**Background**

Workshops, laboratories and small factories carry crates of parts between benches by hand. We are a specialist maker selling through dealers, who commission and repair what we sell. They ask for an indoor mobile robot: a self-driving base with a load deck and a collaborative arm, which fetches a crate and handles what is in it.

**Goals**

- Carry a 600 x 400 mm crate, with up to 1,000 N on the deck, at up to 1.5 m/s.
- Handle 5 kg, gripper included, at any angle.
- With a 150 mm gripper pointing down, reach at least 400 mm in from the robot's own side over benches 700 to 1,000 mm high. Reach into the crate on the deck as well.
- Work six hours between charges, at 320 W on average.
- Charge itself at a dock that it may meet up to 15 mm off to one side.
- Work among people without fences: watch all round, stop for them, and offer a stop control within reach from each side. The arm must not drop if power fails.

**Constraints**

- 200 robots a year.
- No more than 800 mm wide; base no more than 1,000 mm long over its bumpers.
- No more than 210 kg without load, for the lifts and platforms on customers' sites.
- Dry indoor use on hard floors, IP20, slopes up to 4%.
- 48 V supply, to suit the dealers' chargers and grippers.
- Tool flange to ISO 9409-1-50-4-M6; a place for a screen with VESA 75 or 100 holes.
- Dealers repair it on site with ordinary workshop tools.
- A middle-priced product: cost matters, but after safety and time in service.

# The design

**What it must carry and push**

The robot comes to 185 kg. With 1,000 N on the deck and 5 kg on the arm it is 292 kg. To climb 4% while gaining speed at 0.8 m/s² it needs 292 × (0.8 + 0.39) = 347 N, and about 390 N with rolling drag. The arm's worst case is 5 kg at full stretch.

**Where the arm stands**

A gripper pointing down at a 1,000 mm bench puts the wrist's first axis at 1,000 + 150 + 100 = 1,250 mm. An arm bolted to the deck would have its shoulder axis at 437 mm. With links of 425 and 395 mm it would then reach only about 210 mm outward, less than half the robot's width. So the arm stands on a cabinet whose top is 755 mm up, with the shoulder axis at 907 mm. It then reaches √(820² − 343²) + 102 = 847 mm from its base axis, which is 507 mm past the robot's side.

A cabinet in the middle would leave under 300 mm of deck on each side, too short for the crate. At the rear end, and 269 mm deep, it leaves a deck sheet of 607 x 559 mm. The arm's controller and the contactors go into the cabinet.

Four 40 x 40 x 2 steel tubes carry the arm, not the cabinet's skin. An emergency stop on the shoulder brake puts an estimated 235 N m into the foot, the brake's 200 and the gear's friction. Four M8 on a 132 mm circle see at most 235 / 0.132 = 1.8 kN each.

**Keeping the drive wheels on the floor**

Two driven wheels at mid-length turn the robot on the spot, and four castors steady it. On a rigid chassis the driven wheels would hang 6 mm clear where a 4% slope begins (310 × 310 / 620 × 0.04).

Springs would close that gap, but they press equally hard empty or laden. The laden robot needs 390 / 0.6 = 650 N on its tyres, over a third of the empty robot's weight, and the castors would lose it just when they must resist the arm's tipping. Instead each wheel shares a rocker with a front castor. The pivot is 165 mm ahead of the wheel, so grip grows with load: an estimated 23% of the weight empty and 27 to 34% laden. The rocker moves 3.5° one way and 4.4° the other; a 4% change of slope asks 1.5° (0.04 × 310 / 475).

The rocker is 20 mm steel plate on a 20 mm pin in bronze bushes. Each gearmotor gives 1.27 × 20 × 0.95 = 24 N m, against 390 / 2 × 0.09 = 18 N m. At 1.5 m/s a 180 mm wheel turns at 159 rpm and the motor at 3,180, under its limit of 3,500.

**A deck over the battery**

The 22 kg battery stands low at the front, against the arm's weight at the rear, and lifts out through a hatch under the deck sheet. The deck is 30 mm aluminium, milled out to 5.5 million mm³, or 15 kg. In steel it would weigh 43 kg and take the robot to 213 kg, over the limit.

Beside the battery hatch two bars, 41 x 25 mm, span 605 mm between posts. With 500 N on the middle of each they bend at 18 MPa and sag about 0.6 mm. The 5 mm sheet spans the 230 mm hatch at about 17 MPa, with the whole 1,000 N spread over 400 mm of the hatch's length.

**Torque at the six joints**

Any position at any angle needs six axes. Two joint sizes serve them, so dealers stock two sets of spares.

- **J2, shoulder:** the load takes 5 × 9.81 × 0.922 = 45 N m. With the arm's own weight I estimate 122. If the load's centre lies 100 mm beyond the flange and the wrist swings it in line with the arm, its lever is 1,045 mm and the total about 128. The motor gives 2.4 × 100 × 2/3 = 160 N m; I rate the joint at 140, the reducer's permitted mean, since 125 would leave it 3 short.
- **J3, elbow:** about 50 N m, with the same joint.
- **J1, base:** carries no weight on a level floor; the same joint swings the arm.
- **J4:** with the load's centre 100 mm beyond the flange the lever is √(102² + 200²) = 225 mm. That is 11 N m, or 13 with the wrist, against 14 rated.
- **J5:** 5 × 9.81 × 0.2 = 10 N m from the load.
- **J6:** only what sits off its axis.

Spring-applied brakes hold 2 × 100 = 200 N m in the large joints and 30 in the small, so the arm stays up without power. The reducers carry the output on crossed rollers.

The upper arm tube is 90 mm across with a 4 mm wall. Its spigots are the weak section at 3 mm, where the joint's peak of 200 N m gives 12 MPa.

**Seeing people all round**

Two 270° scanners at opposite corners cover the full circle through a 43 mm slot between skirt and deck. Scanners on all four corners would add cost and no view. From 1.5 m/s, with 0.2 s of response, 0.75 m/s² of braking and 0.1 m spare, the field must be 0.3 + 1.5 + 0.1 = 1.9 m. The scanners protect to 3 m. Below the slot they see nothing, so switch edges guard both ends and run on along both sides, 14 mm proud. Hard blocks at the edges' ends would stand 16 mm further out and strike first, so there are none. Stop buttons sit on both sides and on the cabinet's top.

**Power through hollow joints**

The battery holds 48 × 40 = 1,920 Wh. Each joint turns within ±175° or a like span, so four loose cores, two for power and two for data, simply twist in a tube through its middle. That needs no slip rings. The bores are 17 and 9 mm.

The wheel motors' power cables pass from the chassis to the rockers in bends of five diameters. A funnel 98 mm wide, closing to 54, leads the dock's fork onto the contacts.

**Processes for 200 a year**

Chassis and cabinet are mostly laser-cut steel, bent and welded: no tooling, and changes cost little. The T-shaped joint housings and the elbow are sand-cast A356, then milled. Solid blocks would mostly become chips, and die-casting tools would not pay at 200 to 400 a year. The castings have blended corners and barrel walls of 4.5 or 5 mm, which machining thins to 3 or 3.5 at the caps and to 2.2 at the large joints' mouths. Link tubes, flanges and shafts are turned. The side stops' recesses and the charge socket are printed in PA12.

Reducers, motors, brakes, encoders, gearmotors, castors, scanners and switchgear are bought.

**Building and repairing it**

The welded chassis takes posts and servo drives first, then each rocker with its motor and wheel from the side, then castors and electrics. Ledge, deck, cabinet and arm follow. The two skirt sections slide on from the ends and are held by four screws each. The rear one runs on below the wheel covers to carry its switch edge, so a drive wheel comes off only after it. The battery goes in near the end, before the deck sheet and the service panel.

Joints open at their caps. Board, encoders and brake come out that way; the reducer leaves from the output side once the link is off. The cabinet's service panel opens onto controller and switchgear, and carries the screen plate.

**Check against the brief**

- **Width, base length:** 680 and 890 mm, met. Folded to the rear, the elbow overhangs the bumper by about 250 mm, and the scanner fields start beyond it.
- **Mass:** 185 kg, and about 191 with the larger battery that six hours need, met.
- **Crate and 1,000 N:** met on deck and sheet, at 18 and 17 MPa against yields of about 270 and 190.
- **Bench reach:** 507 mm at the worst height, met. The crate's far corner is in reach; the strip beside the cabinet is to be tested.
- **5 kg:** with its centre at the flange the worst pose leaves about 16 N m at J2. With its centre 100 mm further out, full stretch needs about 128 N m against 140 rated. That leaves 12 N m on an estimate: the load has to be measured, and the heat in motor and drive board tested at 140. The reducer's nominal torque is 87 N m, so constant work at full stretch shortens its life. J4 has only 1 N m left, also on an estimate, and its reducer's nominal torque is 10. Both lives have to be worked out, and J4 measured and heat-tested like J2.
- **1.5 m/s:** met, at 3,180 of the motor's 3,500 rpm.
- **4% slope:** travel and torque met. Empty, the tyres grip 0.23 × 1,815 × 0.6 = 250 N against 247 needed, so grip and braking are to be tested.
- **Six hours:** 1,920 / 320 = 6.0 new, no reserve; to be tested. Worn to 80%, the cells last 4.8 hours: missed. The battery must grow to 50 Ah: 48 × 50 / 320 = 7.5 hours new, and 6.0 worn to 80%, when it must be replaced, for some 5.5 kg more. At 27.5 kg it needs handles for two people. Built like the present one, of 11.9 litres, it would fill 14.9, and the room between cross rib, ledge, light leads and deck sheet, less 38 mm of its length for the feet, is 218 x 277 x 236 mm, or 14.3. Its shape, fixing and handles have to be worked out with its maker.
- **Docking:** the funnel takes 20 mm to each side if the dock's fork floats; to be tested with the dock. The scanner field is cut out there and the folded elbow leads the rear edge, so the controller must first lay the arm over the deck.
- **People:** all-round view, stops and brakes are provided; stopping distances, and the arm's force on anyone it touches, are to be tested. From the front the top stops are 737 mm away across the deck, and the side stops are only 183 mm up: a stop must be added within reach there. Along the sides only the switch edges watch below the scan slot. The robot must turn slowly enough to stop within the edges' squeeze, which is to be tested.
- **Tipping:** with the deck empty and the loaded arm stretched out behind, an estimated 175 N m remain, of which a hard stop takes 80. With the load on the deck's front half and the arm stretched forward, the tyres slide at an estimated 2.6 m/s² and the rear castors lift at 2.8. Both to be tested.
- **IP20:** to be tested with the finger probe.
- **48 V, tool flange, screen holes:** met, with four M6 on a 50 mm circle and squares of 75 and 100 mm.
- **Repair:** most bought units and joint parts come out by screws and nuts, with a puller for the motor bearing and four sizes of tubular key. Such keys are not ordinary tools: they must come with each robot, are not in the parts list yet, and need the buyer's agreement. Link tubes are bonded, and are replaced with their housings; stators and rotors with their sleeves and shafts.
- **Cost:** not costed; to be worked out from suppliers' prices before release.

The model below still has the 40 Ah battery and no stop within reach from the front, which hold up its release.

design.py (build123d, millimetres) builds the pieces and their assembly, and ends with product, the parts list, where each made piece names the folder of its shop programs. Its other words: bodies: what moves as one, the first standing still; joins: how the copies of a body hold; joints: a tree, each at 0 in the pose drawn; stops: copies that meet at the end of a range; couples: gears, screws, belts and cables; rolls: how it runs on the floor; cables: drawn only; order: each copy with the way it comes from, and how far; show: about six seconds of the product at work; along: threaded on before the wire is fixed; carries: the load of its use; yearly: how many are made in a year; spec: the ratings, loads, sizes and flows of such a product; drives: what moves each axis; tools: tool points with their payload. Part 1 of 4:

FILE: design.py
"""Mobile manipulator: a two-wheel indoor vehicle with a load deck, and a six-axis collaborative arm on a cabinet at its rear (-y) end."""

import math
from collections import namedtuple
from itertools import permutations
from types import SimpleNamespace as Sizes

from build123d import *


# ---------------------------------------------------------------- body
OVER_L, OVER_W = 890, 680
BUMPER_PROUD = 14
HALF_L, HALF_W = OVER_L / 2 - BUMPER_PROUD, OVER_W / 2 - BUMPER_PROUD
CORNER = 70
SKIN = 2  # skirts, shells and panels
SEAM = 0.7  # gap round a cover
EDGE_BREAK = 0.3  # on cut edges that a hand meets: milled pieces are chamfered, and laser-cut blanks brushed
BACKING, FRAME_T = 3, 5  # tapped frames behind the covers: one diameter of thread for M3 and M5
SKIRT_Z = (28, 212)
SLOT_INSET, SLOT_CORNER, SLOT_CUT, SLOT_WALL = 62, 35, 104, 1.5  # inner wall of the scanner slot
ARCH_R, ARCH_Z, ARCH_LOW = 106, 96, 55  # the skirt runs on below the wheel cover, and carries the switch edge there
ARCH_SCREWS = [(0, 194), (-98, 66), (98, 66)]
STRIP_Y, STRIP_W, STRIP_Z = 135, 13, 54
SKIRT_SPLIT = STRIP_Y + STRIP_W / 2  # the two sections of the skirt meet at the side strips
STOP_Y, STOP_Z, STOP_OPENING, STOP_DEPTH = 207, 183, (70, 45, 14), 30
STOP_FLOOR, STOP_POST = 2.5, Sizes(w=50, t=20, head=23, room=38, panel=3, screws=30)  # the post behind each side stop
LIGHT_X, LIGHT_Y, LIGHT_Z, LIGHT_H, LIGHT_T = 209, 332, 67, 12, 8
COVER_X, COVER_Y, COVER_Z, COVER_LOW, COVER_STEP = 165, 288, 156, 128, 50  # scanner cover; its low part spans 50 deg of the corner
COVER_SCREW, COVER_R = (COVER_X + 7, 187), (3, 8)  # the cover's corners on the end and on the side
CHARGE_W, CHARGE_Z = 278, (53, 146)
CHARGE_SCREWS = [(x, z) for x in (-128, 128) for z in (64, 135)]
WINDOW, WINDOW_Z = (98, 47, 6), 95
SOCKET_SCREWS = [(x, y) for x in (-67, 67) for y in (-15, 15)]
CONTACT, FORK_ROOM, FUNNEL = (36, 44, 2), (54, 28, 2), 24  # the funnel leads in a dock's fork that is 20 aside or 9 off in height
BUMPER_Z = (30, 52)
SKIRT_TAB, SKIRT_TAB_IN, SKIRT_PLAY = (20, 24), 13, 0.8  # screwed from below
SIDE_TAB_Y, END_TAB_X = {"rear": (-295, -145), "front": (170,)}, 85  # the front section has two of its tabs on its end
BUMPER_LEAD = (-165, 48)
SCANNER_AT = (276, -383)

# ---------------------------------------------------------------- deck and cabinet
DECK_Z, DECK_T, DECK_BEVEL = 255, 30, 9
DECK_TOP = DECK_Z + DECK_T
DECK_POCKET, DECK_POCKET_R = 22, 20
Opening = namedtuple("Opening", "xs y width length")
DECK_POCKETS = [Opening((-230, 230), -285, 150, 240), Opening((-224,), 130, 136, 140)]
DECK_TRAY, FINGER_SLOT = Opening((224,), 130, 136, 140), (60, 22)  # a hand lifts the deck sheet by a slot over this tray
DECK_HATCHES = [Opening((0,), 125, 230, 530), Opening((-224, 224), -45, 136, 190), Opening((-224, 224), 300, 136, 180)]  # under the sheet: battery, drives, side stops
CABINET_HATCH = Opening((0,), -285, 218, 240)  # loom, fuses and switchgear
SHEET_INSET, SHEET_T, SHEET_GAP = 22, 5, 0.6
GRILLE_AT, GRILLE = (-215, 131), (56, 110)
LOOM_HOLE = 50
CAB_HALF, CAB_FRONT, CAB_BACK, CAB_SEAM = 316, -421, -152, -176
CAB_CORNER, CAB_BACK_CORNER = 60, 12
CAB_TOP, CAB_BEVEL, TOP_T, TOP_POCKET = 755, 12, 20, 15
TOP_REBATE, TOP_GAP = 7, 1  # the top stands on the frame, clear of the shell
SHELL_TOP = CAB_TOP - TOP_T + TOP_REBATE - TOP_GAP
PANEL, PANEL_Z, PANEL_EDGE = (436, 432), 517, 11
PANEL_SCREWS = [(i * (PANEL[0] / 2 - PANEL_EDGE), k * (PANEL[1] / 2 - PANEL_EDGE)) for i in (-1, 0, 1) for k in (-1, 0, 1) if i or k]
VESA, SCREEN_PLATE = (75, 100), (118, 118, 4)  # VESA MIS-D, M4
ARM_Y = -292
ANTENNA_X, TOP_STOP_X, PANEL_HOLE = 192, 260, 22.3
PORT_X, PORT, PORT_HOLE = -131, (62, 30), 16
LEG, LEG_WALL, LEG_Y, SOLE, ARM_PLATE, GEAR_PLATE = 40, 2, (-380, -200), (52, 240, 8), (324, 234, 15), (290, 360, 4)
FRAME_Y, GEAR_Z = sum(LEG_Y) / 2, 490
LEG_L = CAB_TOP - TOP_T - ARM_PLATE[2] - SOLE[2] - DECK_TOP
LUG, LUG_Y = (30, 40), (-335, -235)
CONTROLS_Y, CONTROLS = -285, {"Reset button": (680, 22), "Release switch": (620, 22), "Main switch": (530, 40), "Charge inlet": (440, 40)}  # in the cabinet's right wall: height and thread

# ---------------------------------------------------------------- chassis and wheel drives
BASE_Z, BASE_T = 36, 8
BASE_TOP = BASE_Z + BASE_T
BAYS = [(260, 200), (228, 100)]  # openings for a wheel and for its swing arm's hub: inner edge and length
RIB_X, RIB_T, RIB_WINDOW = 116, 4, 92
CROSS_RIB = Sizes(h=60, t=6, knee=128, wing=83)
CASTOR_X, CASTOR_Y, CASTOR_ROOM = 212, 310, 182
FRONT_CASTOR_X, FRONT_CASTOR_ROOM = 215, 190  # a front tyre swivels 6.6 clear of the plate, and 4 at the rocker's stops
CASTOR = Sizes(d=100, w=32, h=128, plate=(100, 85, 3), holes=(80, 60), trail=38, hub=44, axle=10, t=2.5, race=64, race_h=10)
BRACKET_T, BRACKET_W, BRACKET_SPAN, BRACKET_R = 8, 150, 202, 10
BRACKET_TOP, RIB_L = CASTOR.h + BRACKET_T, 2 * CASTOR_Y + BRACKET_SPAN
POST_X, POST_Y, POST_D, STAY_T = 135, 35, 25, 3  # the rear posts stand POST_Y to either side of a castor's axis
SCANNER_RISE, SCANNER_PLATE_T, SCANNER_PLATE_SCREWS = 25, 4, [(-76, 20), (-50, 32)]
FRONT_BRACKET = Sizes(t=6, w=120, top=BRACKET_TOP + SCANNER_RISE, start=285, post=330, jack=322, buffer=298)
BUFFER = Sizes(d=25, h=8, thread=6, stud=10)
REAR_POSTS = [(s * POST_X, e * POST_Y - CASTOR_Y) for s in (-1, 1) for e in (1, -1)]
FRONT_POSTS = [(s * POST_X, FRONT_BRACKET.post) for s in (-1, 1)]
POSTS = REAR_POSTS + FRONT_POSTS
WHEEL_D, WHEEL_W, TRACK = 180, 50, 580
# Each swing arm is a rocker, with a drive wheel behind its pivot and a front castor ahead of it, so the wheels' grip grows with the load:
# they carry 23% of the empty vehicle and 27 to 34% of the laden one, and follow a change of slope of 9%. The controller keeps its ramps to 0.8 m/s2.
# The pivots lie ahead of the deck's middle, so in a hard stop the tyres slide before the rear castors lift, even at a friction of 0.8: with the loaded arm over the deck and 1000 N
# in its middle, at 2.3 m/s2 against 4.8; with that load on its front half, 2.6 against 3.2; with the arm stretched forward as well, 2.6 against 2.8. At rest no load on the deck lifts them.
# With the deck empty and the loaded arm stretched out behind, 175 N m remain against tipping; a stop on the shoulder's brake takes 80 of them.
SWING_X, SWING_T, PIVOT_Y, PIVOT_Z = 253, 20, 165, 68  # the swing arm is cut from ground plate, within 0.1
SWING_ARM = Sizes(hub=96, root=(60, 118), belly=47, back=94, heel=205, neck=60, nose=320, nose_h=22, tenon=7)  # heights from the floor, lengths from the wheel's axis
CASTOR_PAD = (120, 96, 10)
PIN_D, BUSH, BUSH_FLANGE, END_PLAY = 20, (26, 20), (32, 3), 0.1
PIVOT_BLOCK, PIVOT_SCREWS = (60, 60, 46), [(x, y) for x in (-20, 20) for y in (-21, 21)]
PIVOT_DOWEL, PIVOT_DOWELS = (6, 12), [(0, -21), (0, 21)]  # with the bushes they keep the rocker within 0.15 degree of straight ahead
PIVOT_X = SWING_X - SWING_T / 2 - END_PLAY - BUSH_FLANGE[1] - PIVOT_BLOCK[0] / 2
GEARBOX = Sizes(pilot=64, flange=86, flange_t=5, circle=79, screws=8, output=40, output_circle=31.5, output_screws=8, face=27, motor=60, length=178, plugs=28, plug_d=20, plug_h=30)

# ---------------------------------------------------------------- electrics: length, width, height, and screw holes in the feet
Unit = namedtuple("Unit", "size holes screw")
BATTERY, BATTERY_Y = Unit((210, 268, 212), (120, 288), 6), 204  # its feet and screws lie inside the ledge, under the hatch
NAVIGATOR, NAVIGATOR_Y = Unit((170, 100, 55), (186, 70), 4), -92
SERVO, SERVO_Y, SERVO_Z = Unit((100, 76, 34), (114, 50), 4), -122, 100
CHOPPER, CHOPPER_XY = Unit((70, 60, 40), (84, 40), 4), (250, -155)
MONITOR, MONITOR_XY = Unit((70, 90, 45), (84, 70), 4), (-250, -155)
CONTROLLER, CONTROLLER_Z = Unit((180, 200, 45), (196, 160), 4), 555
SWITCH, SWITCH_XZ = Unit((100, 60, 28), (114, 36), 4), (78, 378)
RAIL_Y, RAIL_L, SHORT_RAIL_XZ, SHORT_RAIL_L, RAIL_END = -275, 224, (-38, 385), 150, 6  # top hat rails 35 x 7.5, EN 60715, on the base plate and in the cabinet
RAIL_GEAR = {"Main fuse": (26, 80, 68), "Charge fuse": (8, 64, 52), "Charge relay": (18, 86, 66), "Terminal block": (40, 60, 50), "Converter": (32, 110, 102), "Safety relay": (68, 99, 114),
             "Logic fuse": (8, 64, 52), "Release fuse": (8, 64, 52), "Contactor": (45, 86, 92), "Precharge relay": (18, 86, 66)}  # width, length, height
ON_RAIL = [("Main fuse", -85), ("Charge fuse", -67.5), ("Charge relay", -54), ("Terminal block", -24.5), ("Converter", 12), ("Safety relay", 63)]
ON_SHORT_RAIL = [("Logic fuse", -60), ("Contactor", -33), ("Contactor", 13), ("Precharge relay", 46), ("Release fuse", 59.5)]
NAVIGATOR_SOCKETS = [(x, y) for y in (-32, 32) for x in (-70, -50, -30, -10, 10, 30, 50, 70)]
SERVO_SOCKETS = [(0, 0), *((x, y) for x in (-30, 0, 30) for y in (-18, 18))]
MONITOR_SOCKETS = [(0, 30), (20, -10), (-20, -30), (20, -30), (0, 10)]
CHOPPER_SOCKETS = [(0, 0)]
CONTROLLER_SOCKETS = [(0, 70), (-30, -80), (28, -80), (46, -80), (64, -80)]
SWITCH_SOCKETS = [(x, 0) for x in (-36, -18, 0, 18, 36)]
STRAP_AT = (0, 400)

# ---------------------------------------------------------------- arm
SHOULDER_H, UPPER_ARM, FOREARM, WRIST, TOOL_L = 152, 425, 395, 102, 100
UPPER_ARM_RISE, FOREARM_RISE = 36, 23
FOOT_D, FOOT_H, FOOT_CIRCLE, FOOT_SEAT = 150, 60, 132, 12  # four M8 and two 6 mm dowels
FOOT_POCKET, FOOT_POCKET_AT = 22, 70
JOINT_GAP, BAND_GRIP, CAP_T, CAP_SPIGOT, SUNK = 0.6, 1.6, 1.5, 10, 0.3
SOCKET_RIM = 4.5  # the wall under a seam's band, thin enough for the radial screws to draw it in
PILOT, BOARD_T, PIN = 3, 1.6, (4, 8)
DRIVE_PIN_TURNS, PIN_PLAY, JOURNAL_PLAY, TUBE_BUSH_L = (90, 270), 0.02, 0.2, 8
DOWEL_SLOT_PLAY, DOWEL_SLOT_RUN = 0.04, 1  # across and along a slot that takes a dowel
BRAKE_TURNS, BOARD_TURNS, CAP_TURNS = (105, 225, 345), (60, 180, 300), (60, 180, 300)
LEAD_TURN, READER_TURN = 20, -38  # where the leads leave the motor and the encoders' reader
ENCODER = Sizes(disc=2, hub=1, gap=1, seat=3.5, lip=1.2, nut=2.5, pitch=0.75, thread=3, relief=1.2, end=5.8)  # each ring is clamped on a shoulder by a slotted nut

# A socket on a board, from its first row of pins: the crimped contacts, the end of the mated plug, each core's side and level, and each peg's place and diameter
Socket = namedtuple("Socket", "contact plug cores pegs")
MEGA_FIT = Socket(5, 27, [(y, z) for y in (-2.85, 2.85) for z in (3.2, 8.9)], [(7.3, 0, 3)])
MR30 = Socket(5, 26, [(y, 2.8) for y in (-3.5, 0, 3.5)], [(5, y, 1.4) for y in (-6.5, 6.5)])
NANO_FIT_4 = Socket(4, 17.4, [(y, 2.3) for y in (-3.75, -1.25, 1.25, 3.75)], [(7.2, y, 1.7) for y in (-3.75, 3.75)])
NANO_FIT_3 = Socket(4, 17.4, [(y, 2.3) for y in (-2.5, 0, 2.5)], [(7.2, y, 1.7) for y in (-2.5, 2.5)])
SIGNAL = Socket(2.5, 4, [(0, 1.8)], [])
Plug = namedtuple("Plug", "socket x y facing", defaults=(0,))

LARGE = Sizes(name="Large", barrel=120, length=142, ring=6, cap=94, wall=5, cap_seat=113, web=(22, 32), web_bore=94,
              band=12, socket=100, plug=13, seam_screws=12, seam_screw=(4, 12), lip=95,
              flange=115, flange_z=(9, 18), circle=102, screws=12, screw=(4, 20), body=90, body_end=45.5,
              output=76, output_circle=57, output_screw=(4, 10), output_grip=4.5, drive_pin=(6, 14), pin_circle=66, hollow=(29, 35), input=42, input_end=52.5,
              hub=55, hub_end=53, set_screw=4, stator=(63, 85), stack=(53.5, 76.5), winding=5.5, rotor=51, sleeve=91, notch=12,
              bearing=(30, 33.6, 42), bearing_z=(83, 90), shaft_bore=25, shaft_room=39, brake=76, brake_l=16, brake_screw=(3, 25), post_circle=62,
              encoder=44, nuts={"motor": (28, 34), "output": (20, 25)}, tube=(17, 22), standoff=8, board=(20, 100), board_flat=33, core=2.6, phases=2.2,
              plugs=dict(bore=Plug(MEGA_FIT, 0, -40, 90), stub=Plug(MEGA_FIT, 12.9, -16.5), wrist=Plug(NANO_FIT_4, 23, 0, 180), phases=Plug(MR30, 15, 14.5),
                         thermistor=Plug(SIGNAL, 29.6, 27), brake=Plug(SIGNAL, 29.7, -26.6), encoder=Plug(SIGNAL, 26.3, -35.2), rescue=Plug(SIGNAL, 4.5, 13.7, -90)))
SMALL = Sizes(name="Small", barrel=82, length=106, ring=4, cap=64, wall=4.5, cap_seat=76, web=(19, 28), web_bore=58,
              band=9, socket=68, plug=10, seam_screws=8, seam_screw=(3, 12), lip=61,
              flange=74, flange_z=(9, 16), circle=64, screws=8, screw=(3, 16), body=54, body_end=42,
              output=45, output_circle=34, output_screw=(3, 8), output_grip=3.5, drive_pin=PIN, pin_circle=37, hollow=(14, 18), input=27, input_end=49.5,
              hub=35, hub_end=51.5, set_screw=3, stator=(35, 50), stack=(53.5, 61.5), winding=4, rotor=26, sleeve=55, notch=10,
              bearing=(20, 22.4, 27), bearing_z=(67, 71), shaft_bore=15, shaft_room=21, brake=54, brake_l=11, brake_screw=(3, 20), post_circle=43,
              encoder=33, nuts={"motor": (18, 22), "output": (12, 16)}, tube=(9, 13), standoff=6, board=(17.5, 68), board_flat=24, core=1.6, phases=1.4,
              plugs=dict(bore=Plug(NANO_FIT_4, 0, -23.3, 90), stub=Plug(NANO_FIT_4, 10.9, -1.5), phases=Plug(NANO_FIT_3, 9.7, 10),
                         thermistor=Plug(SIGNAL, 17.7, 21), brake=Plug(SIGNAL, 20.7, -11.2), encoder=Plug(SIGNAL, 17.7, -19.8)))
for j in (LARGE, SMALL):
    j.stub = j.barrel - 2
    j.seat = j.socket + 2 * SOCKET_RIM
    j.sleeve_end = j.bearing_z[1] + 1
    j.brake_pilot, j.brake_end = j.bearing[2] + 4, j.sleeve_end + j.brake_l
    j.reader_z = j.brake_end + ENCODER.seat
    j.ring_z = {"motor": j.reader_z - ENCODER.gap - ENCODER.disc - ENCODER.hub, "output": j.reader_z + BOARD_T + ENCODER.gap}
    j.shaft, j.shaft_end = j.bearing[0] - 0.2, j.ring_z["motor"] + ENCODER.end
    j.flat = j.shaft / 2 - 0.7
    j.journal, j.journal_z = j.tube[1] - JOURNAL_PLAY, j.shaft_end - TUBE_BUSH_L - 1
    j.set_screw_z = j.body_end + 4.3
    j.lead_z = j.bearing_z[0] - 3
    j.board_z = j.reader_z + BOARD_T + j.standoff
    j.tube_z = (2 - j.plug, j.ring_z["output"] + ENCODER.end)

# A housing's stub points along +x: its height, length, diameter and blend, and the link tube if it takes one.
Housing = namedtuple("Housing", "joint length stub_z stub_l stub blend tube saddle", defaults=(None,))
LARGE_STUB_L, SMALL_STUB_Z = 74, 50
UPPER_TUBE, FORE_TUBE = Sizes(d=90, wall=4, socket=88, lap=24), Sizes(d=80, wall=4, socket=75, lap=22)
SHOULDER = Housing(LARGE, 160, SHOULDER_H - FOOT_H, LARGE_STUB_L, LARGE.stub, 6, None)
SADDLE = Sizes(proud=0.8, width=108, length=121, radii=(35, 3), slot=(4, 1.2), slot_turn=-36, slot_z=130)  # the raised pad round the upper arm's stubs, and the slot beside the cap
ARM_END = Housing(LARGE, LARGE.length, 64, 88, 102, 8, UPPER_TUBE, SADDLE)
FOREARM_END = Housing(SMALL, SMALL.length, SMALL_STUB_Z, 66, FORE_TUBE.d, 8, FORE_TUBE)
WRIST_SADDLE = Sizes(proud=0.6, width=81, length=92, radii=(3, 25), slot=None)
WRIST_TEE = Housing(SMALL, SMALL.length, SMALL_STUB_Z, WRIST - SMALL_STUB_Z, SMALL.stub, 3, None, WRIST_SADDLE)
CORE_STOCK = 2.5  # a side, in cored bores
ELBOW_L, ELBOW_END = 78, 84
ELBOW_ROWS = [((59, -12), (-59, -12), 11.5), ((59.5, -18), (-57, -38), 7), ((61, -24), (-46, -70), 5), ((63.5, -28), (-24, -96), 5),
              ((67, -30.5), (8, -111), 5), ((72, -31.7), (44, -115.5), 6), ((ELBOW_L, -32), (ELBOW_L, -116), 7)]  # inner and outer edge (x, z) of each round section, and its wall
UPPER_TUBE.length = UPPER_ARM - 2 * ARM_END.stub_l
FORE_TUBE.length = FOREARM - ELBOW_L - FOREARM_END.stub_l
TOOL = Sizes(plate=10, bore=62, circle=72, screws=6, boss=63, pilot=31.5, holes=50, centre=20)  # ISO 9409-1-50-4-M6
TOOL.body = TOOL_L - SMALL_STUB_Z - TOOL.plate
TOOL_SOCKET = Sizes(thread=16, length=14, seat=39.7, seat_d=20, z=-22, turn=-90)  # in the tool body's side, clear of any gripper
TOOL_BOARD = Sizes(board=(12, 60), board_flat=24, post_circle=52, plugs=dict(bore=SMALL.plugs["bore"], tool=Plug(SIGNAL, 11, 0)))

# ---------------------------------------------------------------- standard parts
PITCH = {3: 0.5, 4: 0.7, 5: 0.8, 6: 1, 8: 1.25, 16: 1.5, 22: 1.5, 40: 1.5}
CLEAR = {3: 3.4, 4: 4.5, 5: 5.5, 6: 6.6, 8: 9}
CAP_HEAD = {3: 5.5, 4: 7, 5: 8.5, 6: 10, 8: 13}
KEY = {3: 2.5, 4: 3, 5: 4, 6: 5, 8: 6}
UP = (Align.CENTER, Align.CENTER, Align.MIN)


# ================================================================ modelling helpers
# A hole: where it starts, the way it runs, and its finished diameter and depth. kind: "drill", "ream", "tap" (through) or "blind" (tapped).
Bore = namedtuple("Bore", "at along d depth kind sink", defaults=("drill", 0))
DOWN = (0, 0, -1)


def polar(radius, degrees):
    return radius * math.cos(math.radians(degrees)), radius * math.sin(math.radians(degrees))


def turns(count, first=0.5):
    return [(k + first) * 360 / count for k in range(count)]


def ring_of(circle, angles):
    return [polar(circle / 2, a) for a in angles]


def grid(dx, dy, at=(0, 0)):
    return [(at[0] + i * dx / 2, at[1] + k * dy / 2) for i in (-1, 1) for k in (-1, 1)]


def through(points, d, top, kind="drill"):
    """Holes down through a plate that lies on z = 0."""
    return [Bore((x, y, top), DOWN, d, top, kind) for x, y in points]


def radial(radius, degrees, z, d, depth, kind="drill", sink=0, on=Plane.XY):
    """A hole toward the z axis of a plane."""
    at, centre = on.from_local_coords((*polar(radius, degrees), z)), on.from_local_coords((0, 0, z))
    return Bore(tuple(at), tuple((centre - at).normalized()), d, depth, kind, sink)


def section(points):
    """A face on Plane.XZ through (radius, z) points; a third number chamfers that corner, or rounds it if negative."""
    with BuildSketch(Plane.XZ) as face:
        Polygon(*[p[:2] for p in points], align=None)
        for r, z, size in (p for p in points if len(p) == 3):
            corner = face.vertices().sort_by_distance((r, z, 0))[0]
            chamfer(corner, size) if size > 0 else fillet(corner, -size)
    return face.sketch


def band(inner, outer, z0, z1):
    return section([(inner / 2, z0), (outer / 2, z0), (outer / 2, z1), (inner / 2, z1)])


def round_bar(d, z0, z1, mode=Mode.ADD, at=(0, 0)):
    with Locations((*at, min(z0, z1))):
        Cylinder(d / 2, abs(z1 - z0), align=UP, mode=mode)


def drill(holes):
    """Cuts the holes from the part that is being built."""
    tools = []
    for h in holes:
        place = Plane(h.at, z_dir=h.along)
        lead = 0.6 if abs(h.along[2]) < 0.999 else 0
        tools.append(Solid.make_cylinder(h.d / 2, h.depth + lead, place.offset(-lead)))
        if h.kind == "blind":
            tools.append(Solid.make_cylinder((h.d - PITCH[h.d]) / 2, h.depth + 2 * PITCH[h.d], place))
        if h.sink:
            tools.append(Solid.make_cone(h.sink / 2 + 0.2, h.d / 2, (h.sink - h.d) / 2 + 0.2, place.offset(-0.2)))
    add(tools, mode=Mode.SUBTRACT)


def dowel_slot(at, d):
    """Two centres and the width of a slot that points to the origin: it holds a dowel sideways only, whatever its distance."""
    middle = Vector(*at)
    return *(tuple(middle + middle.normalized() * s * DOWEL_SLOT_RUN / 2)[:2] for s in (-1, 1)), d + DOWEL_SLOT_PLAY


def cut_slots(slots, z0, z1):
    """Cuts the slots from the part that is being built."""
    with BuildSketch(Plane.XY.offset(z0)) as plan:
        for start, end, width in slots:
            SlotArc(Edge.make_line(start, end), width)
    extrude(plan.sketch, z1 - z0, dir=(0, 0, 1), mode=Mode.SUBTRACT)


def bent_strip(path, radii, thickness, z=0):
    """The plan of bent sheet. path is its outer face, with the metal to the left; radii are the outer ones of its corners."""
    ways = [(Vector(*b) - Vector(*a)).normalized() for a, b in zip(path, path[1:])]
    left = [Vector(-w.Y, w.X) for w in ways]
    mitres = [left[0], *((a + b) / (1 + a.dot(b)) for a, b in zip(left, left[1:])), left[-1]]
    inner = [Vector(*p) + m * thickness for p, m in zip(path, mitres)]
    with BuildSketch(Plane.XY.offset(z)) as plan:
        Polygon(*path, *[(p.X, p.Y) for p in reversed(inner)], align=None)
        for outside, inside, r in zip(path[1:], inner[1:], radii):
            fillet(plan.vertices().sort_by_distance(inside)[0], r - thickness)
            fillet(plan.vertices().sort_by_distance((*outside, 0))[0], r)
    return plan.sketch


def side_plane(x):
    """Sketch x is the vehicle's y, sketch y its z."""
    return Plane.YZ.offset(x)


def end_plane(y):
    """Sketch x is the vehicle's x, sketch y its z."""
    return Plane.XZ.offset(-y)


def arch(radius, bottom):
    """The wheel cover's outline, into the open sketch."""
    with Locations((0, ARCH_Z)):
        Circle(radius)
        Rectangle(2 * radius, ARCH_Z - bottom, align=(Align.CENTER, Align.MAX))
    with Locations((0, bottom)):
        Rectangle(3 * radius, radius, align=(Align.CENTER, Align.MAX), mode=Mode.SUBTRACT)


# ================================================================ chassis
def rail_screws(length, at=(0, 0)):
    return [(at[0] + s * (length / 2 - RAIL_END), at[1]) for s in (-1, 1)]


BASE_TAPS = [*through(grid(*BATTERY.holes, (0, BATTERY_Y)), BATTERY.screw, BASE_T, "tap"),
             *through(grid(*NAVIGATOR.holes, (0, NAVIGATOR_Y)), NAVIGATOR.screw, BASE_T, "tap"),
             *through(grid(*CHOPPER.holes, CHOPPER_XY), CHOPPER.screw, BASE_T, "tap"),
             *through(grid(*MONITOR.holes, MONITOR_XY), MONITOR.screw, BASE_T, "tap"),
             *through([*rail_screws(RAIL_L, (0, RAIL_Y)), STRAP_AT], 5, BASE_T, "tap")]
BASE_DOWELS = through([(s * PIVOT_X + x, PIVOT_Y + y) for s in (-1, 1) for x, y in PIVOT_DOWELS], PIVOT_DOWEL[0], BASE_T, "ream")
STOP_POST_FACE = HALF_W - SKIN - SEAM - STOP_DEPTH - STOP_FLOOR
BASE_BOLTS = [*((s * PIVOT_X + x, PIVOT_Y + y) for s in (-1, 1) for x, y in PIVOT_SCREWS), *grid(2 * STOP_POST_FACE - STOP_POST.t, STOP_POST.screws, (0, STOP_Y))]
SKIRT_SCREWS = {end: [(s * (HALF_W - SKIRT_TAB_IN), y, 90 - 90 * s) for s in (-1, 1) for y in ys] for end, ys in SIDE_TAB_Y.items()}  # x, y and the way to the wall
SKIRT_SCREWS["front"] += [(s * END_TAB_X, HALF_L - SKIRT_TAB_IN, 90) for s in (-1, 1)]


def make_base_plate():
    inset = SKIN + SKIRT_PLAY
    with BuildPart() as plate:
        with BuildSketch():
            RectangleRounded(2 * (HALF_W - inset), 2 * (HALF_L - inset), CORNER - inset)
            for x, y, room in ((CASTOR_X, -CASTOR_Y, CASTOR_ROOM), (FRONT_CASTOR_X, CASTOR_Y, FRONT_CASTOR_ROOM)):
                with Locations((-x, y), (x, y)):
                    Circle(room / 2, mode=Mode.SUBTRACT)
            with Locations(*REAR_POSTS):
                Circle(9, mode=Mode.SUBTRACT)  # way for the posts' screws
            with GridLocations(2 * HALF_W, 0, 2, 1):
                for edge, length in BAYS:
                    RectangleRounded(2 * (HALF_W - edge), length, 10, mode=Mode.SUBTRACT)
            with Locations((0, BATTERY_Y)):
                RectangleRounded(150, 230, 30, mode=Mode.SUBTRACT)  # air for the battery
            with Locations(*BASE_BOLTS):
                Circle(CLEAR[8] / 2, mode=Mode.SUBTRACT)
            with Locations(*[(x, y) for tabs in SKIRT_SCREWS.values() for x, y, _ in tabs]):
                Circle(CLEAR[6] / 2, mode=Mode.SUBTRACT)  # loose on their M5, so that the skirt's seams can be set
        extrude(amount=BASE_T)
        drill(BASE_TAPS + BASE_DOWELS)
    return plate.part


RIB_TAPS = through(grid(*SERVO.holes, (SERVO_Y, SERVO_Z - BASE_TOP)), SERVO.screw, RIB_T, "tap")


def make_rib():
    low, high, knee = BRACKET_TOP - BASE_TOP - 14, FRONT_BRACKET.top - BASE_TOP, CASTOR_Y - BRACKET_SPAN / 2
    with BuildPart() as rib:
        with BuildSketch():
            Polygon((-RIB_L / 2, 0), (RIB_L / 2, 0), (RIB_L / 2, high), (-knee, high), (-knee - 30, low), (-RIB_L / 2, low), align=None)
            RectangleRounded(RIB_WINDOW, 2 * RIB_WINDOW, 14, mode=Mode.SUBTRACT)  # the gearmotor swings in here, and is drawn out inward
            with Locations((-CASTOR_Y, low / 2)):
                SlotOverall(130, 36, mode=Mode.SUBTRACT)
            with Locations((145, high / 2), (CASTOR_Y, high / 2)):
                SlotOverall(130, 60, mode=Mode.SUBTRACT)
        extrude(amount=RIB_T)
        drill(RIB_TAPS)
    return rib.part


CROSS_RIB_Y = RIB_WINDOW / 2 - CROSS_RIB.t
CROSS_RIB_PATH = [(s * (CROSS_RIB.knee + wing), CROSS_RIB_Y + wing) for s in (-1, 1) for wing in (0, CROSS_RIB.wing)[::s]]


def make_cross_rib():
    """Carries the two pivot blocks' moment across the chassis, behind the battery; its wings reach forward to them."""
    with BuildPart() as rib:
        extrude(bent_strip(CROSS_RIB_PATH, [BRACKET_R + CROSS_RIB.t] * 2, CROSS_RIB.t), CROSS_RIB.h, dir=(0, 0, 1))
    return rib.part


# The bracket's y is up, and its z runs across the vehicle from the castor's axis, outward.
BRACKET_PATH = [(BRACKET_SPAN / 2, BASE_TOP), (BRACKET_SPAN / 2, BRACKET_TOP), (-BRACKET_SPAN / 2, BRACKET_TOP), (-BRACKET_SPAN / 2, BASE_TOP)]
BRACKET_IN = RIB_X + RIB_T - CASTOR_X
BRACKET_TAPS = [*(Bore((y, BRACKET_TOP, x), (0, -1, 0), 8, BRACKET_T, "tap") for x, y in grid(*CASTOR.holes)),
                *(Bore((SCANNER_AT[1] + y + CASTOR_Y, BRACKET_TOP, SCANNER_AT[0] + x - CASTOR_X), (0, -1, 0), 5, BRACKET_T, "tap") for x, y in SCANNER_PLATE_SCREWS)]


def make_castor_bracket():
    with BuildPart() as bracket:
        extrude(bent_strip(BRACKET_PATH, [BRACKET_R + BRACKET_T] * 2, BRACKET_T, BRACKET_IN), BRACKET_W, dir=(0, 0, 1))
        drill([Bore((s * POST_Y, BRACKET_TOP, POST_X - CASTOR_X), (0, -1, 0), CLEAR[8], BRACKET_T) for s in (-1, 1)])
        drill(BRACKET_TAPS)
    return bracket.part


# The front bracket's x is the vehicle's y, its y is up, and its z runs across the vehicle from its middle.
FRONT_BRACKET_X = RIB_X + RIB_T + FRONT_BRACKET.w / 2
FRONT_BRACKET_PATH = [(RIB_L / 2, BASE_TOP), (RIB_L / 2, FRONT_BRACKET.top), (FRONT_BRACKET.start, FRONT_BRACKET.top)]
FRONT_BRACKET_TAPS = [*(Bore((-SCANNER_AT[1] - y, FRONT_BRACKET.top, FRONT_BRACKET_X - SCANNER_AT[0] - x), (0, -1, 0), 5, FRONT_BRACKET.t, "tap") for x, y in SCANNER_PLATE_SCREWS),
                      Bore((FRONT_BRACKET.buffer, FRONT_BRACKET.top, 0), (0, -1, 0), BUFFER.thread, FRONT_BRACKET.t, "tap"),
                      Bore((FRONT_BRACKET.jack, FRONT_BRACKET.top, 0), (0, -1, 0), 8, FRONT_BRACKET.t, "tap")]  # a deck sheet's screw in here lifts the braked wheel, if the battery is dead


def make_front_bracket():
    """Carries a front post, a scanner and the buffer that is the swing arm's upper stop."""
    b = FRONT_BRACKET
    with BuildPart() as bracket:
        extrude(bent_strip(FRONT_BRACKET_PATH, [BRACKET_R + b.t], b.t, -b.w / 2), b.w, dir=(0, 0, 1))
        drill([Bore((b.post, b.top, s * (FRONT_BRACKET_X - POST_X)), (0, -1, 0), CLEAR[8], b.t) for s in (-1, 1)])
        drill(FRONT_BRACKET_TAPS)
    return bracket.part


def pillar_outline(d, length):
    return [(0, 0), (d / 2, 0, 0.5), (d / 2, length, 0.5), (0, length)]


def pillar_taps(length):
    return [Bore((0, 0, length), DOWN, 8, 18, "blind"), Bore((0, 0, 0), (0, 0, 1), 8, 18, "blind")]


POST, FRONT_POST = (POST_D, DECK_Z - STAY_T - BRACKET_TOP), (POST_D, DECK_Z - STAY_T - FRONT_BRACKET.top)


def make_pillar(d, length):
    with BuildPart() as pillar:
        revolve(section(pillar_outline(d, length)), Axis.Z)
        drill(pillar_taps(length))
    return pillar.part


SCANNER_PLATE_SINKS = [Bore((x, y, 0), (0, 0, 1), CLEAR[4], SCANNER_PLATE_T, "drill", 9.4) for x, y in ring_of(44, (45, 225))]


def make_scanner_plate():
    with BuildPart() as plate:
        with BuildSketch() as outline:
            Polygon((-88, 4), (-20, -28), (10, -28), (28, -10), (28, 30), (-40, 43), (-88, 43), align=None)
            fillet(outline.vertices(), 6)
            with Locations(*SCANNER_PLATE_SCREWS):
                Circle(CLEAR[5] / 2, mode=Mode.SUBTRACT)
        extrude(amount=SCANNER_PLATE_T)
        drill(SCANNER_PLATE_SINKS)
    return plate.part


# ================================================================ wheel drive
SWING_TAPS = through(ring_of(GEARBOX.circle, turns(GEARBOX.screws)), 4, SWING_T, "tap")
PIVOT_AT, PAD_TOP = (PIVOT_Y, PIVOT_Z - WHEEL_D / 2), CASTOR.h + CASTOR_PAD[2]


def make_swing_arm():
    a = SWING_ARM
    (low, high), belly, back, seat = (z - WHEEL_D / 2 for z in a.root), a.belly - WHEEL_D / 2, a.back - WHEEL_D / 2, PAD_TOP - WHEEL_D / 2
    top, throat, tenon = seat + a.nose_h, a.heel + (seat - belly) / math.tan(math.radians(a.neck)), a.nose - SWING_T
    bends = [(PIVOT_Y, back), (PIVOT_Y + top - back, top)]  # the neck rises clear of the castor's swivel
    with BuildPart() as arm:
        with BuildSketch() as outline:
            Polygon((0, low), (PIVOT_Y - PIN_D, belly), (a.heel, belly), (throat, seat), (tenon, seat), (tenon, seat - a.tenon), (a.nose, seat - a.tenon), (a.nose, top),
                    *reversed(bends), (0, high), align=None)
            for x, y in bends:
                fillet(outline.vertices().sort_by_distance((x, y, 0))[0], 30)
            Circle(a.hub / 2)
            fillet([v for v in outline.vertices() if v.X > 0 and abs(math.hypot(v.X, v.Y) - a.hub / 2) < 0.01 and abs(v.Y) > 1], 12)
            Circle(GEARBOX.pilot / 2, mode=Mode.SUBTRACT)
            with Locations(PIVOT_AT):
                Circle(PIN_D / 2, mode=Mode.SUBTRACT)
        extrude(amount=SWING_T)
        chamfer(arm.edges().filter_by(GeomType.CIRCLE).filter_by(lambda e: e.is_closed), 0.5)
        drill(SWING_TAPS)
    return arm.part


PAD_TAPS = through(grid(*CASTOR.holes), 8, CASTOR_PAD[2], "tap")


def make_castor_pad():
    with BuildPart() as pad:
        with BuildSketch():
            RectangleRounded(*CASTOR_PAD[:2], 5)
            with Locations((SWING_X - FRONT_CASTOR_X, SWING_ARM.nose - SWING_T / 2 - CASTOR_Y)):
                Rectangle(SWING_T + 0.3, SWING_T + 0.3, mode=Mode.SUBTRACT)  # the swing arm's tenon locates it for welding
        extrude(amount=CASTOR_PAD[2])
        drill(PAD_TAPS)
    return pad.part


PIVOT_H = PIVOT_Z - BASE_TOP
PIVOT_TAPS = [Bore((x, y, 0), (0, 0, 1), 8, 14, "blind") for x, y in PIVOT_SCREWS]
PIVOT_DOWEL_BORE = Bore((*PIVOT_DOWELS[0], 0), (0, 0, 1), PIVOT_DOWEL[0] + PIN_PLAY, 6, "ream")  # one dowel places the block,
PIVOT_DOWEL_SLOT = dowel_slot(PIVOT_DOWELS[1], PIVOT_DOWEL[0])  # and the other only keeps it from turning


def make_pivot_block():
    with BuildPart() as block:
        Box(*PIVOT_BLOCK, align=UP)
        with Locations(Location((0, 0, PIVOT_H), (0, 90, 0))):
            Cylinder(BUSH[0] / 2, PIVOT_BLOCK[0], mode=Mode.SUBTRACT)
        chamfer(block.edges().filter_by(GeomType.CIRCLE), 0.5)
        drill([*PIVOT_TAPS, PIVOT_DOWEL_BORE])
        cut_slots([PIVOT_DOWEL_SLOT], 0, PIVOT_DOWEL_BORE.depth)
    return block.part


CLIP_Z, CLIP = SWING_T + PIVOT_BLOCK[0] + 2 * (BUSH_FLANGE[1] + END_PLAY), Sizes(groove=19, width=1.3, t=1.2, back=2.6, lug=4, gap=3.6)  # DIN 471 20 x 1.2
PIVOT_PIN = [(0, -3), (11.5, -3, 0.5), (11.5, 0), (PIN_D / 2 + 0.02, 0), (PIN_D / 2 + 0.02, SWING_T - 1), (PIN_D / 2 - 0.02, SWING_T), (PIN_D / 2 - 0.02, CLIP_Z + 5, 1), (0, CLIP_Z + 5)]


def make_pivot_pin():
    """Pressed into the swing arm; it turns in the block's two bushes."""
    with BuildPart() as pin:
        revolve(section(PIVOT_PIN), Axis.Z)
        revolve(band(CLIP.groove, PIN_D, CLIP_Z, CLIP_Z + CLIP.width), Axis.Z, mode=Mode.SUBTRACT)
    return pin.part


# ================================================================ skirt
# Both sections are drawn as the rear one lies; the front one is then turned about z. Each slides off its end with bumper, lights and covers, after four screws.
REAR_SKIRT_PATH, FRONT_SKIRT_PATH = ([(-HALF_W, y), (-HALF_W, -HALF_L), (HALF_W, -HALF_L), (HALF_W, y)] for y in (SKIRT_SPLIT, -SKIRT_SPLIT - SEAM))
COVER_PATH = [(COVER_X, -HALF_L), (HALF_W, -HALF_L), (HALF_W, -COVER_Y)]
LIGHT_PATH = [(LIGHT_X, -HALF_L), (HALF_W, -HALF_L), (HALF_W, -LIGHT_Y)]


def cover_room(grow):
    """What a scanner cover takes of the corner, grown by a gap."""
    cx, cy, far, top = HALF_W - CORNER, CORNER - HALF_L, 2 * CORNER, SKIRT_Z[1] + 10
    edge, step, side, high, low = COVER_X - grow, cx - COVER_R[0] - 1 - grow, grow - COVER_Y, COVER_Z - grow, COVER_LOW - grow
    with BuildPart() as room:
        with BuildSketch(end_plane(cy)) as end:
            Polygon((edge, top), (edge, high), (step, high), (step, low), (cx, low), (cx, top), align=None)
            for x, z, sign in ((edge, high, 1), (step, high, -1), (step, low, 1)):
                fillet(end.vertices().sort_by_distance((x, z, 0))[0], COVER_R[0] + sign * grow)
        extrude(amount=far)
        with BuildSketch(side_plane(cx)) as flank:
            Polygon((cy - far, high), (side, high), (side, top), (cy - far, top), align=None)
            fillet(flank.vertices().sort_by_distance((side, high, 0))[0], COVER_R[1] + grow)
        extrude(amount=far)
        with BuildSketch(Plane.XY.offset(low)):
            x, y = polar(far, COVER_STEP + math.degrees(grow / CORNER) - 90)
            Polygon((cx, cy), (cx, cy - far), (cx + x, cy + y), align=None)
        extrude(amount=top - low)
    return room.part


def skirt_section(path):
    """Wall, light slots, scanner corner and screw holes, into the open part."""
    extrude(bent_strip(path, [CORNER] * 2, SKIN, SKIRT_Z[0]), SKIRT_Z[1] - SKIRT_Z[0], dir=(0, 0, 1))
    with Locations(*[(s * (LIGHT_X + 100), -LIGHT_Y - 100, LIGHT_Z - 0.05) for s in (-1, 1)]):
        Box(201, 201, LIGHT_H + 0.7, align=UP, mode=Mode.SUBTRACT)
    add(cover_room(SEAM), mode=Mode.SUBTRACT)
    drill([Bore((BUMPER_LEAD[0], -HALF_L, BUMPER_LEAD[1]), (0, 1, 0), 5, SKIN)])


def make_rear_skirt():
    with BuildPart() as skirt:
        skirt_section(REAR_SKIRT_PATH)
        with BuildSketch(side_plane(0)):
            arch(ARCH_R + SEAM, ARCH_LOW - SEAM)
            with Locations((STRIP_Y - STRIP_W / 2, STRIP_Z)):
                Rectangle(2 * STRIP_W, SKIRT_Z[1], align=(Align.MIN, Align.MIN))
        extrude(amount=OVER_W, both=True, mode=Mode.SUBTRACT)
        with BuildSketch(end_plane(-HALF_L)):
            with Locations((0, sum(CHARGE_Z) / 2)):
                RectangleRounded(CHARGE_W + 2 * SEAM, CHARGE_Z[1] - CHARGE_Z[0] + 2 * SEAM, 3 + SEAM)
        extrude(amount=2 * SKIN, both=True, mode=Mode.SUBTRACT)
    return skirt.part


def make_front_skirt():
    with BuildPart() as skirt:
        skirt_section(FRONT_SKIRT_PATH)
        with BuildSketch(side_plane(0)):
            with Locations((-STOP_Y, STOP_Z)):
                RectangleRounded(*STOP_OPENING)
        extrude(amount=OVER_W, both=True, mode=Mode.SUBTRACT)
    return skirt.part


SKIRT_TAB_TAPS = through([(0, 0)], 5, FRAME_T, "tap")


def make_skirt_tab():
    with BuildPart() as tab:
        with BuildSketch() as outline:
            with Locations((SKIRT_TAB_IN - SKIN, 0)):
                Rectangle(*SKIRT_TAB, align=(Align.MAX, Align.CENTER))
            fillet(outline.vertices().group_by(Axis.X)[0], 6)
        extrude(amount=FRAME_T)
        drill(SKIRT_TAB_TAPS)
    return tab.part


def make_scanner_cover():
    with BuildPart() as cover:
        extrude(bent_strip(COVER_PATH, [CORNER], SKIN, COVER_LOW), SKIRT_Z[1] - COVER_LOW, dir=(0, 0, 1))
        add(cover_room(0), mode=Mode.INTERSECT)
        drill([Bore((COVER_SCREW[0], -HALF_L, COVER_SCREW[1]), (0, 1, 0), CLEAR[3], SKIN)])
    return cover.part


TAB_TAPS = through([(0, 0)], 3, BACKING, "tap")


def make_cover_tab():
    with BuildPart() as tab:
        with BuildSketch():
            with Locations((-6, 0)):
                RectangleRounded(52, 30, 3)
        extrude(amount=BACKING)
        drill(TAB_TAPS)
    return tab.part


COVER_TONGUE, COVER_TUCK = (34, 30), 10


def make_cover_tongue():
    """Tucks behind the skirt, and holds the end of a scanner cover that has no screw."""
    with BuildPart() as tongue:
        with BuildSketch():
            RectangleRounded(*COVER_TONGUE, 5)
        extrude(amount=SKIN)
    return tongue.part


SLOT_X, SLOT_Y = HALF_W - SLOT_INSET, HALF_L - SLOT_INSET
SLOT_PATH = [(-SLOT_X, SLOT_Y - SLOT_CUT - 1), (-SLOT_X, -SLOT_Y), (SLOT_X - SLOT_CUT, -SLOT_Y), (SLOT_X, SLOT_CUT - SLOT_Y - 0.2)]
SLOT_RADII = [SLOT_CORNER, 2 * SLOT_WALL]


def make_slot_wall():
    with BuildPart() as wall:
        extrude(bent_strip(SLOT_PATH, SLOT_RADII, SLOT_WALL), DECK_Z - SKIRT_Z[1] - 1, dir=(0, 0, 1))
    return wall.part

def make_ledge():
    x, y, cut = SLOT_X - 8, SLOT_Y - 8, SLOT_CUT - 5
    with BuildPart() as ledge:
        with BuildSketch():
            RectangleRounded(2 * (HALF_W - SKIN - SEAM), 2 * (HALF_L - SKIN - SEAM), CORNER - SKIN - SEAM)
            with BuildSketch(mode=Mode.SUBTRACT) as opening:
                Polygon((-x, -y), (x - cut, -y), (x, cut - y), (x, y), (cut - x, y), (-x, y - cut), align=None)
                fillet(opening.vertices(), SLOT_CORNER - 8)
            for s in (-1, 1):  # open toward the corner, so that a scanner slides out past its cover
                SlotCenterPoint((s * (SCANNER_AT[0] + 30), s * (SCANNER_AT[1] - 30)), (s * SCANNER_AT[0], s * SCANNER_AT[1]), 54, mode=Mode.SUBTRACT)
        extrude(amount=SKIN)
    return ledge.part


def make_ledge_stay():
    """Hangs the slot's walls and the ledge on the posts."""
    with BuildPart() as stay:
        with BuildSketch():
            Rectangle(POST_D, 2 * (SLOT_Y - SLOT_WALL))
            with Locations(*[(0, y) for x, y in POSTS if x > 0]):
                Circle(CLEAR[8] / 2, mode=Mode.SUBTRACT)
        extrude(amount=STAY_T)
    return stay.part


ARCH_TAPS = through(ARCH_SCREWS, 3, BACKING, "tap")


def make_arch_frame():
    low, high = BASE_TOP + 1, SKIRT_Z[1] - SKIN - 4
    with BuildPart() as frame:
        with BuildSketch():
            Polygon((-122, low), (STRIP_Y + 18, low), (STRIP_Y + 18, high), (-60, high), (-122, 150), align=None)
            with BuildSketch(mode=Mode.SUBTRACT):
                arch(ARCH_R - 15, ARCH_LOW + 10)  # the bar below it stiffens the skirt behind the switch edge
        extrude(amount=BACKING)
        drill(ARCH_TAPS)
    return frame.part


def make_wheel_cover():
    with BuildPart() as cover:
        with BuildSketch():
            arch(ARCH_R, ARCH_LOW)
            with Locations(*ARCH_SCREWS):
                Circle(CLEAR[3] / 2, mode=Mode.SUBTRACT)
        extrude(amount=SKIN)
    return cover.part


def make_side_strip():
    with BuildPart() as strip:
        Box(STRIP_W - 0.6, SKIRT_Z[1] - STRIP_Z - 0.6, 1, align=UP)
    return strip.part


def make_stop_recess():
    """The button's nut clamps it on its post."""
    w, h, r = STOP_OPENING
    with BuildPart() as recess:
        with BuildSketch():
            RectangleRounded(w + 4, h + 4, r + 2)
        extrude(amount=-STOP_DEPTH - STOP_FLOOR)
        with BuildSketch():
            RectangleRounded(w, h, r)
        extrude(amount=-STOP_DEPTH, mode=Mode.SUBTRACT)
        with BuildSketch(Plane.XY.offset(-STOP_DEPTH - STOP_FLOOR)):  # two cheeks keep it square on the post
            Rectangle(STOP_POST.w + 7, h - r)
            Rectangle(STOP_POST.w + 0.6, h, mode=Mode.SUBTRACT)
        extrude(amount=-5)
        Hole(PANEL_HOLE / 2)
    return recess.part


# The post's z runs outward along the button's axis, from its face behind the recess.
STOP_POST_FOOT = BASE_TOP - STOP_Z
STOP_POST_TAPS = [Bore((s * STOP_POST.screws / 2, STOP_POST_FOOT, -STOP_POST.t / 2), (0, 1, 0), 8, 14, "blind") for s in (-1, 1)]


def make_stop_post():
    """Stands on the base plate, and takes a kick on the side stop: 500 N bend it with 21 MPa."""
    p = STOP_POST
    with BuildPart() as post:
        with BuildSketch():
            with Locations((0, STOP_POST_FOOT)):
                Rectangle(p.w, p.head - STOP_POST_FOOT, align=(Align.CENTER, Align.MIN))
            Circle(PANEL_HOLE / 2, mode=Mode.SUBTRACT)
        extrude(amount=-p.t)
        round_bar(p.room, -p.t, -p.panel, Mode.SUBTRACT)  # for the button's nut and its socket
        drill(STOP_POST_TAPS)
    return post.part


def make_light_guide():
    with BuildPart() as guide:
        extrude(bent_strip(LIGHT_PATH, [CORNER], LIGHT_T), LIGHT_H, dir=(0, 0, 1))
    return guide.part


CHARGE_TAPS = through(CHARGE_SCREWS, 5, FRAME_T, "tap")


def make_charge_frame():
    low, high = BASE_TOP + 1, CHARGE_Z[1] + 8
    with BuildPart() as frame:
        with BuildSketch():
            with Locations((0, (low + high) / 2)):
                RectangleRounded(CHARGE_W + 20, high - low, 4)
            with Locations((0, sum(CHARGE_Z) / 2)):
                RectangleRounded(CHARGE_W - 44, CHARGE_Z[1] - CHARGE_Z[0] - 12, 6, mode=Mode.SUBTRACT)
        extrude(amount=FRAME_T)
        drill(CHARGE_TAPS)
    return frame.part


def make_charge_panel():
    with BuildPart() as panel:
        with BuildSketch():
            with Locations((0, sum(CHARGE_Z) / 2)):
                RectangleRounded(CHARGE_W, CHARGE_Z[1] - CHARGE_Z[0], 3)
            with Locations((0, WINDOW_Z)):
                RectangleRounded(*WINDOW, mode=Mode.SUBTRACT)
            with Locations(*CHARGE_SCREWS, *[(x, WINDOW_Z + y) for x, y in SOCKET_SCREWS]):
                Circle(CLEAR[5] / 2, mode=Mode.SUBTRACT)
        extrude(amount=SKIN)
    return panel.part


INSERT = (5, 6, 9.5)  # thread, hole, length
TONGUE_Z, TONGUE_T, TONGUE_NOSE, FORK_DEPTH, SOCKET_BACK = -FUNNEL - 1, 2, 7, FUNNEL + 23, 8


def make_charge_socket():
    (w, h, r), thick = FORK_ROOM, TONGUE_T + 2 * CONTACT[2]
    with BuildPart() as socket:
        with BuildSketch():
            RectangleRounded(150, WINDOW[1] + 7, 6)
        extrude(amount=-12)
        with BuildSketch():
            RectangleRounded(w + 8, h + 8, r + 3)
        extrude(amount=-FORK_DEPTH - SOCKET_BACK)
        for grow, mode in ((3, Mode.ADD), (0, Mode.SUBTRACT)):  # the funnel, outside and inside
            for z, size in ((0, WINDOW), (-FUNNEL, FORK_ROOM)):
                with BuildSketch(Plane.XY.offset(z)):
                    RectangleRounded(size[0] + 2 * grow, size[1] + 2 * grow, size[2] + grow)
            loft(mode=mode)
        with BuildSketch():
            RectangleRounded(*FORK_ROOM)  # takes the dock's sprung fork
        extrude(amount=-FORK_DEPTH, mode=Mode.SUBTRACT)
        with Locations(*[(0, s * (TONGUE_T + CONTACT[2] + 0.2) / 2, -FORK_DEPTH - SOCKET_BACK / 2) for s in (-1, 1)]):
            Box(CONTACT[0] + 0.4, CONTACT[2] + 0.2, SOCKET_BACK, mode=Mode.SUBTRACT)
        with BuildSketch(Plane.YZ):  # the tongue, whose nose leads the fork onto the contacts
            half = [(TONGUE_T / 2, -FORK_DEPTH), (TONGUE_T / 2, TONGUE_Z), (thick / 2, TONGUE_Z), (0.6, TONGUE_Z + TONGUE_NOSE)]
            Polygon(*half, *[(-y, z) for y, z in reversed(half)], align=None)
        extrude(amount=CONTACT[0] / 2, both=True)
        drill([Bore((x, y, 0), DOWN, INSERT[1], 12) for x, y in SOCKET_SCREWS])
    return socket.part


def make_charge_contact():
    with BuildPart() as contact:
        with BuildSketch() as outline:
            Rectangle(CONTACT[0], CONTACT[1] - 12, align=(Align.CENTER, Align.MAX))
            with Locations((10, 0)):
                Rectangle(14, CONTACT[1], align=(Align.CENTER, Align.MAX))  # tag for the lead
            fillet(outline.vertices().group_by(Axis.Y)[-1], 2)
            with Locations((10, 6 - CONTACT[1])):
                Circle(2.5, mode=Mode.SUBTRACT)
        extrude(amount=CONTACT[2])
    return contact.part


# ================================================================ deck
def sheet_outline(shrink=0):
    """The deck sheet's plan."""
    half, front, back = HALF_W - SHEET_INSET - shrink, HALF_L - SHEET_INSET - shrink, CAB_BACK + 1 + shrink
    with BuildSketch() as plan:
        Polygon((-half, back), (half, back), (half, front), (-half, front), align=None)
        fillet(plan.vertices().group_by(Axis.Y)[-1], CORNER - SHEET_INSET - shrink)
        fillet(plan.vertices().group_by(Axis.Y)[0], 11 - shrink)
    return plan.sketch


SHEET_SINKS = [Bore((x, y, SHEET_T), DOWN, CLEAR[8], SHEET_T, "drill", 18.3) for x, y in FRONT_POSTS]
LUG_SCREWS = [(s * (CAB_HALF - SKIN - LUG[0] + 10), y) for s in (-1, 1) for y in LUG_Y]
DECK_TAPS = [Bore((x, y, DECK_T), DOWN, 5, DECK_T - DECK_POCKET, "tap") for x, y in LUG_SCREWS]
SPEAKER_HOLE = 34


def make_deck():
    with BuildPart() as deck:
        with BuildSketch():
            RectangleRounded(2 * HALF_W, 2 * HALF_L, CORNER)
        extrude(amount=DECK_T)
        chamfer(deck.edges().group_by(Axis.Z)[-1], DECK_BEVEL)
        extrude(Pos(0, 0, DECK_T) * sheet_outline(), SHEET_T, dir=DOWN, mode=Mode.SUBTRACT)
        for openings, depth in ((DECK_POCKETS, DECK_POCKET), ([*DECK_HATCHES, CABINET_HATCH], DECK_T)):
            with BuildSketch():
                for o in openings:
                    with Locations(*[(x, o.y) for x in o.xs]):
                        RectangleRounded(o.width, o.length, DECK_POCKET_R)
            extrude(amount=depth, mode=Mode.SUBTRACT)
        with BuildSketch(Plane.XY.offset(DECK_T)):
            with Locations((*DECK_TRAY.xs, DECK_TRAY.y)):
                RectangleRounded(DECK_TRAY.width, DECK_TRAY.length, DECK_POCKET_R)
        extrude(amount=-DECK_POCKET, mode=Mode.SUBTRACT)
        drill([*through(POSTS, CLEAR[8], DECK_T), *through([GRILLE_AT], SPEAKER_HOLE, DECK_T), *DECK_TAPS])
    return deck.part


def make_deck_sheet():
    """Carries the load over the hatches, and lifts out when its two screws are undone."""
    with BuildPart() as sheet:
        with BuildSketch():
            add(sheet_outline(SHEET_GAP))
            with Locations(GRILLE_AT):
                RectangleRounded(GRILLE[0] + 2 * SHEET_GAP, GRILLE[1] + 2 * SHEET_GAP, 1 + SHEET_GAP, mode=Mode.SUBTRACT)
            with Locations((*DECK_TRAY.xs, DECK_TRAY.y)):
                SlotOverall(*FINGER_SLOT, rotation=90, mode=Mode.SUBTRACT)
        extrude(amount=SHEET_T)
        drill(SHEET_SINKS)
    return sheet.part


def make_deck_grille():
    with BuildPart() as grille:
        with BuildSketch():
            RectangleRounded(*GRILLE, 1)
            with GridLocations(9, 32, 5, 3):
                SlotOverall(27, 3.8, rotation=90, mode=Mode.SUBTRACT)
        extrude(amount=SHEET_T)
    return grille.part


# ================================================================ cabinet
SHELL_PATH = [(-CAB_HALF, CAB_SEAM), (-CAB_HALF, CAB_FRONT), (CAB_HALF, CAB_FRONT), (CAB_HALF, CAB_SEAM)]
BACK_PATH = [(CAB_HALF, CAB_SEAM), (CAB_HALF, CAB_BACK), (-CAB_HALF, CAB_BACK), (-CAB_HALF, CAB_SEAM)]


def make_cabinet_shell():
    with BuildPart() as shell:
        extrude(bent_strip(SHELL_PATH, [CAB_CORNER] * 2, SKIN), SHELL_TOP - DECK_TOP, dir=(0, 0, 1))
        with BuildSketch(end_plane(CAB_FRONT)):
            with Locations((0, PANEL_Z - DECK_TOP)):
                RectangleRounded(PANEL[0] + 2 * SEAM, PANEL[1] + 2 * SEAM, 4 + SEAM)
        extrude(amount=2 * SKIN, both=True, mode=Mode.SUBTRACT)
        drill([Bore((CAB_HALF, CONTROLS_Y, z - DECK_TOP), (-1, 0, 0), d + 0.3, SKIN) for z, d in CONTROLS.values()])
    return shell.part


def make_cabinet_back():
    with BuildPart() as back:
        extrude(bent_strip(BACK_PATH, [CAB_BACK_CORNER] * 2, SKIN), SHELL_TOP - DECK_TOP, dir=(0, 0, 1))
    return back.part


def make_cabinet_lug():
    with BuildPart() as lug:
        with BuildSketch() as outline:
            with Locations((LUG[0] / 2 - 10, 0)):
                Rectangle(*LUG)
            fillet(outline.vertices().group_by(Axis.X)[0], 8)
            Circle(CLEAR[6] / 2, mode=Mode.SUBTRACT)  # loose on its M5, so that the shell can be set to the top
        extrude(amount=BACKING)
    return lug.part


PANEL_TAPS = through(PANEL_SCREWS, 5, FRAME_T, "tap")


def make_panel_frame():
    with BuildPart() as frame:
        with BuildSketch():
            with Locations((0, -4.5)):
                RectangleRounded(PANEL[0] + 24, PANEL[1] + 11, 4)
            RectangleRounded(PANEL[0] - 4 * PANEL_EDGE, PANEL[1] - 4 * PANEL_EDGE, 10, mode=Mode.SUBTRACT)
        extrude(amount=FRAME_T)
        drill(PANEL_TAPS)
    return frame.part


VESA_HOLES = [p for size in VESA for p in grid(size, size)]
VESA_TAPS = through(VESA_HOLES, 4, SCREEN_PLATE[2], "tap")


def make_screen_plate():
    with BuildPart() as plate:
        with BuildSketch():
            RectangleRounded(*SCREEN_PLATE[:2], 6)
            Circle(35, mode=Mode.SUBTRACT)
        extrude(amount=SCREEN_PLATE[2])
        drill(VESA_TAPS)
    return plate.part


def make_service_panel():
    with BuildPart() as panel:
        with BuildSketch():
            RectangleRounded(*PANEL, 4)
            with Locations(*PANEL_SCREWS):
                Circle(CLEAR[5] / 2, mode=Mode.SUBTRACT)
            with Locations(*VESA_HOLES):
                Circle(CLEAR[4] / 2, mode=Mode.SUBTRACT)
        extrude(amount=SKIN)
    return panel.part


def cabinet_outline(inset=0):
    """The cabinet's plan about the arm's axis."""
    half, front, back = CAB_HALF - inset, CAB_FRONT - ARM_Y + inset, CAB_BACK - ARM_Y - inset
    with BuildSketch() as plan:
        Polygon((-half, front), (half, front), (half, back), (-half, back), align=None)
        fillet(plan.vertices().group_by(Axis.Y)[0], CAB_CORNER - inset)
        fillet(plan.vertices().group_by(Axis.Y)[-1], CAB_BACK_CORNER + 1 - inset)
    return plan.sketch
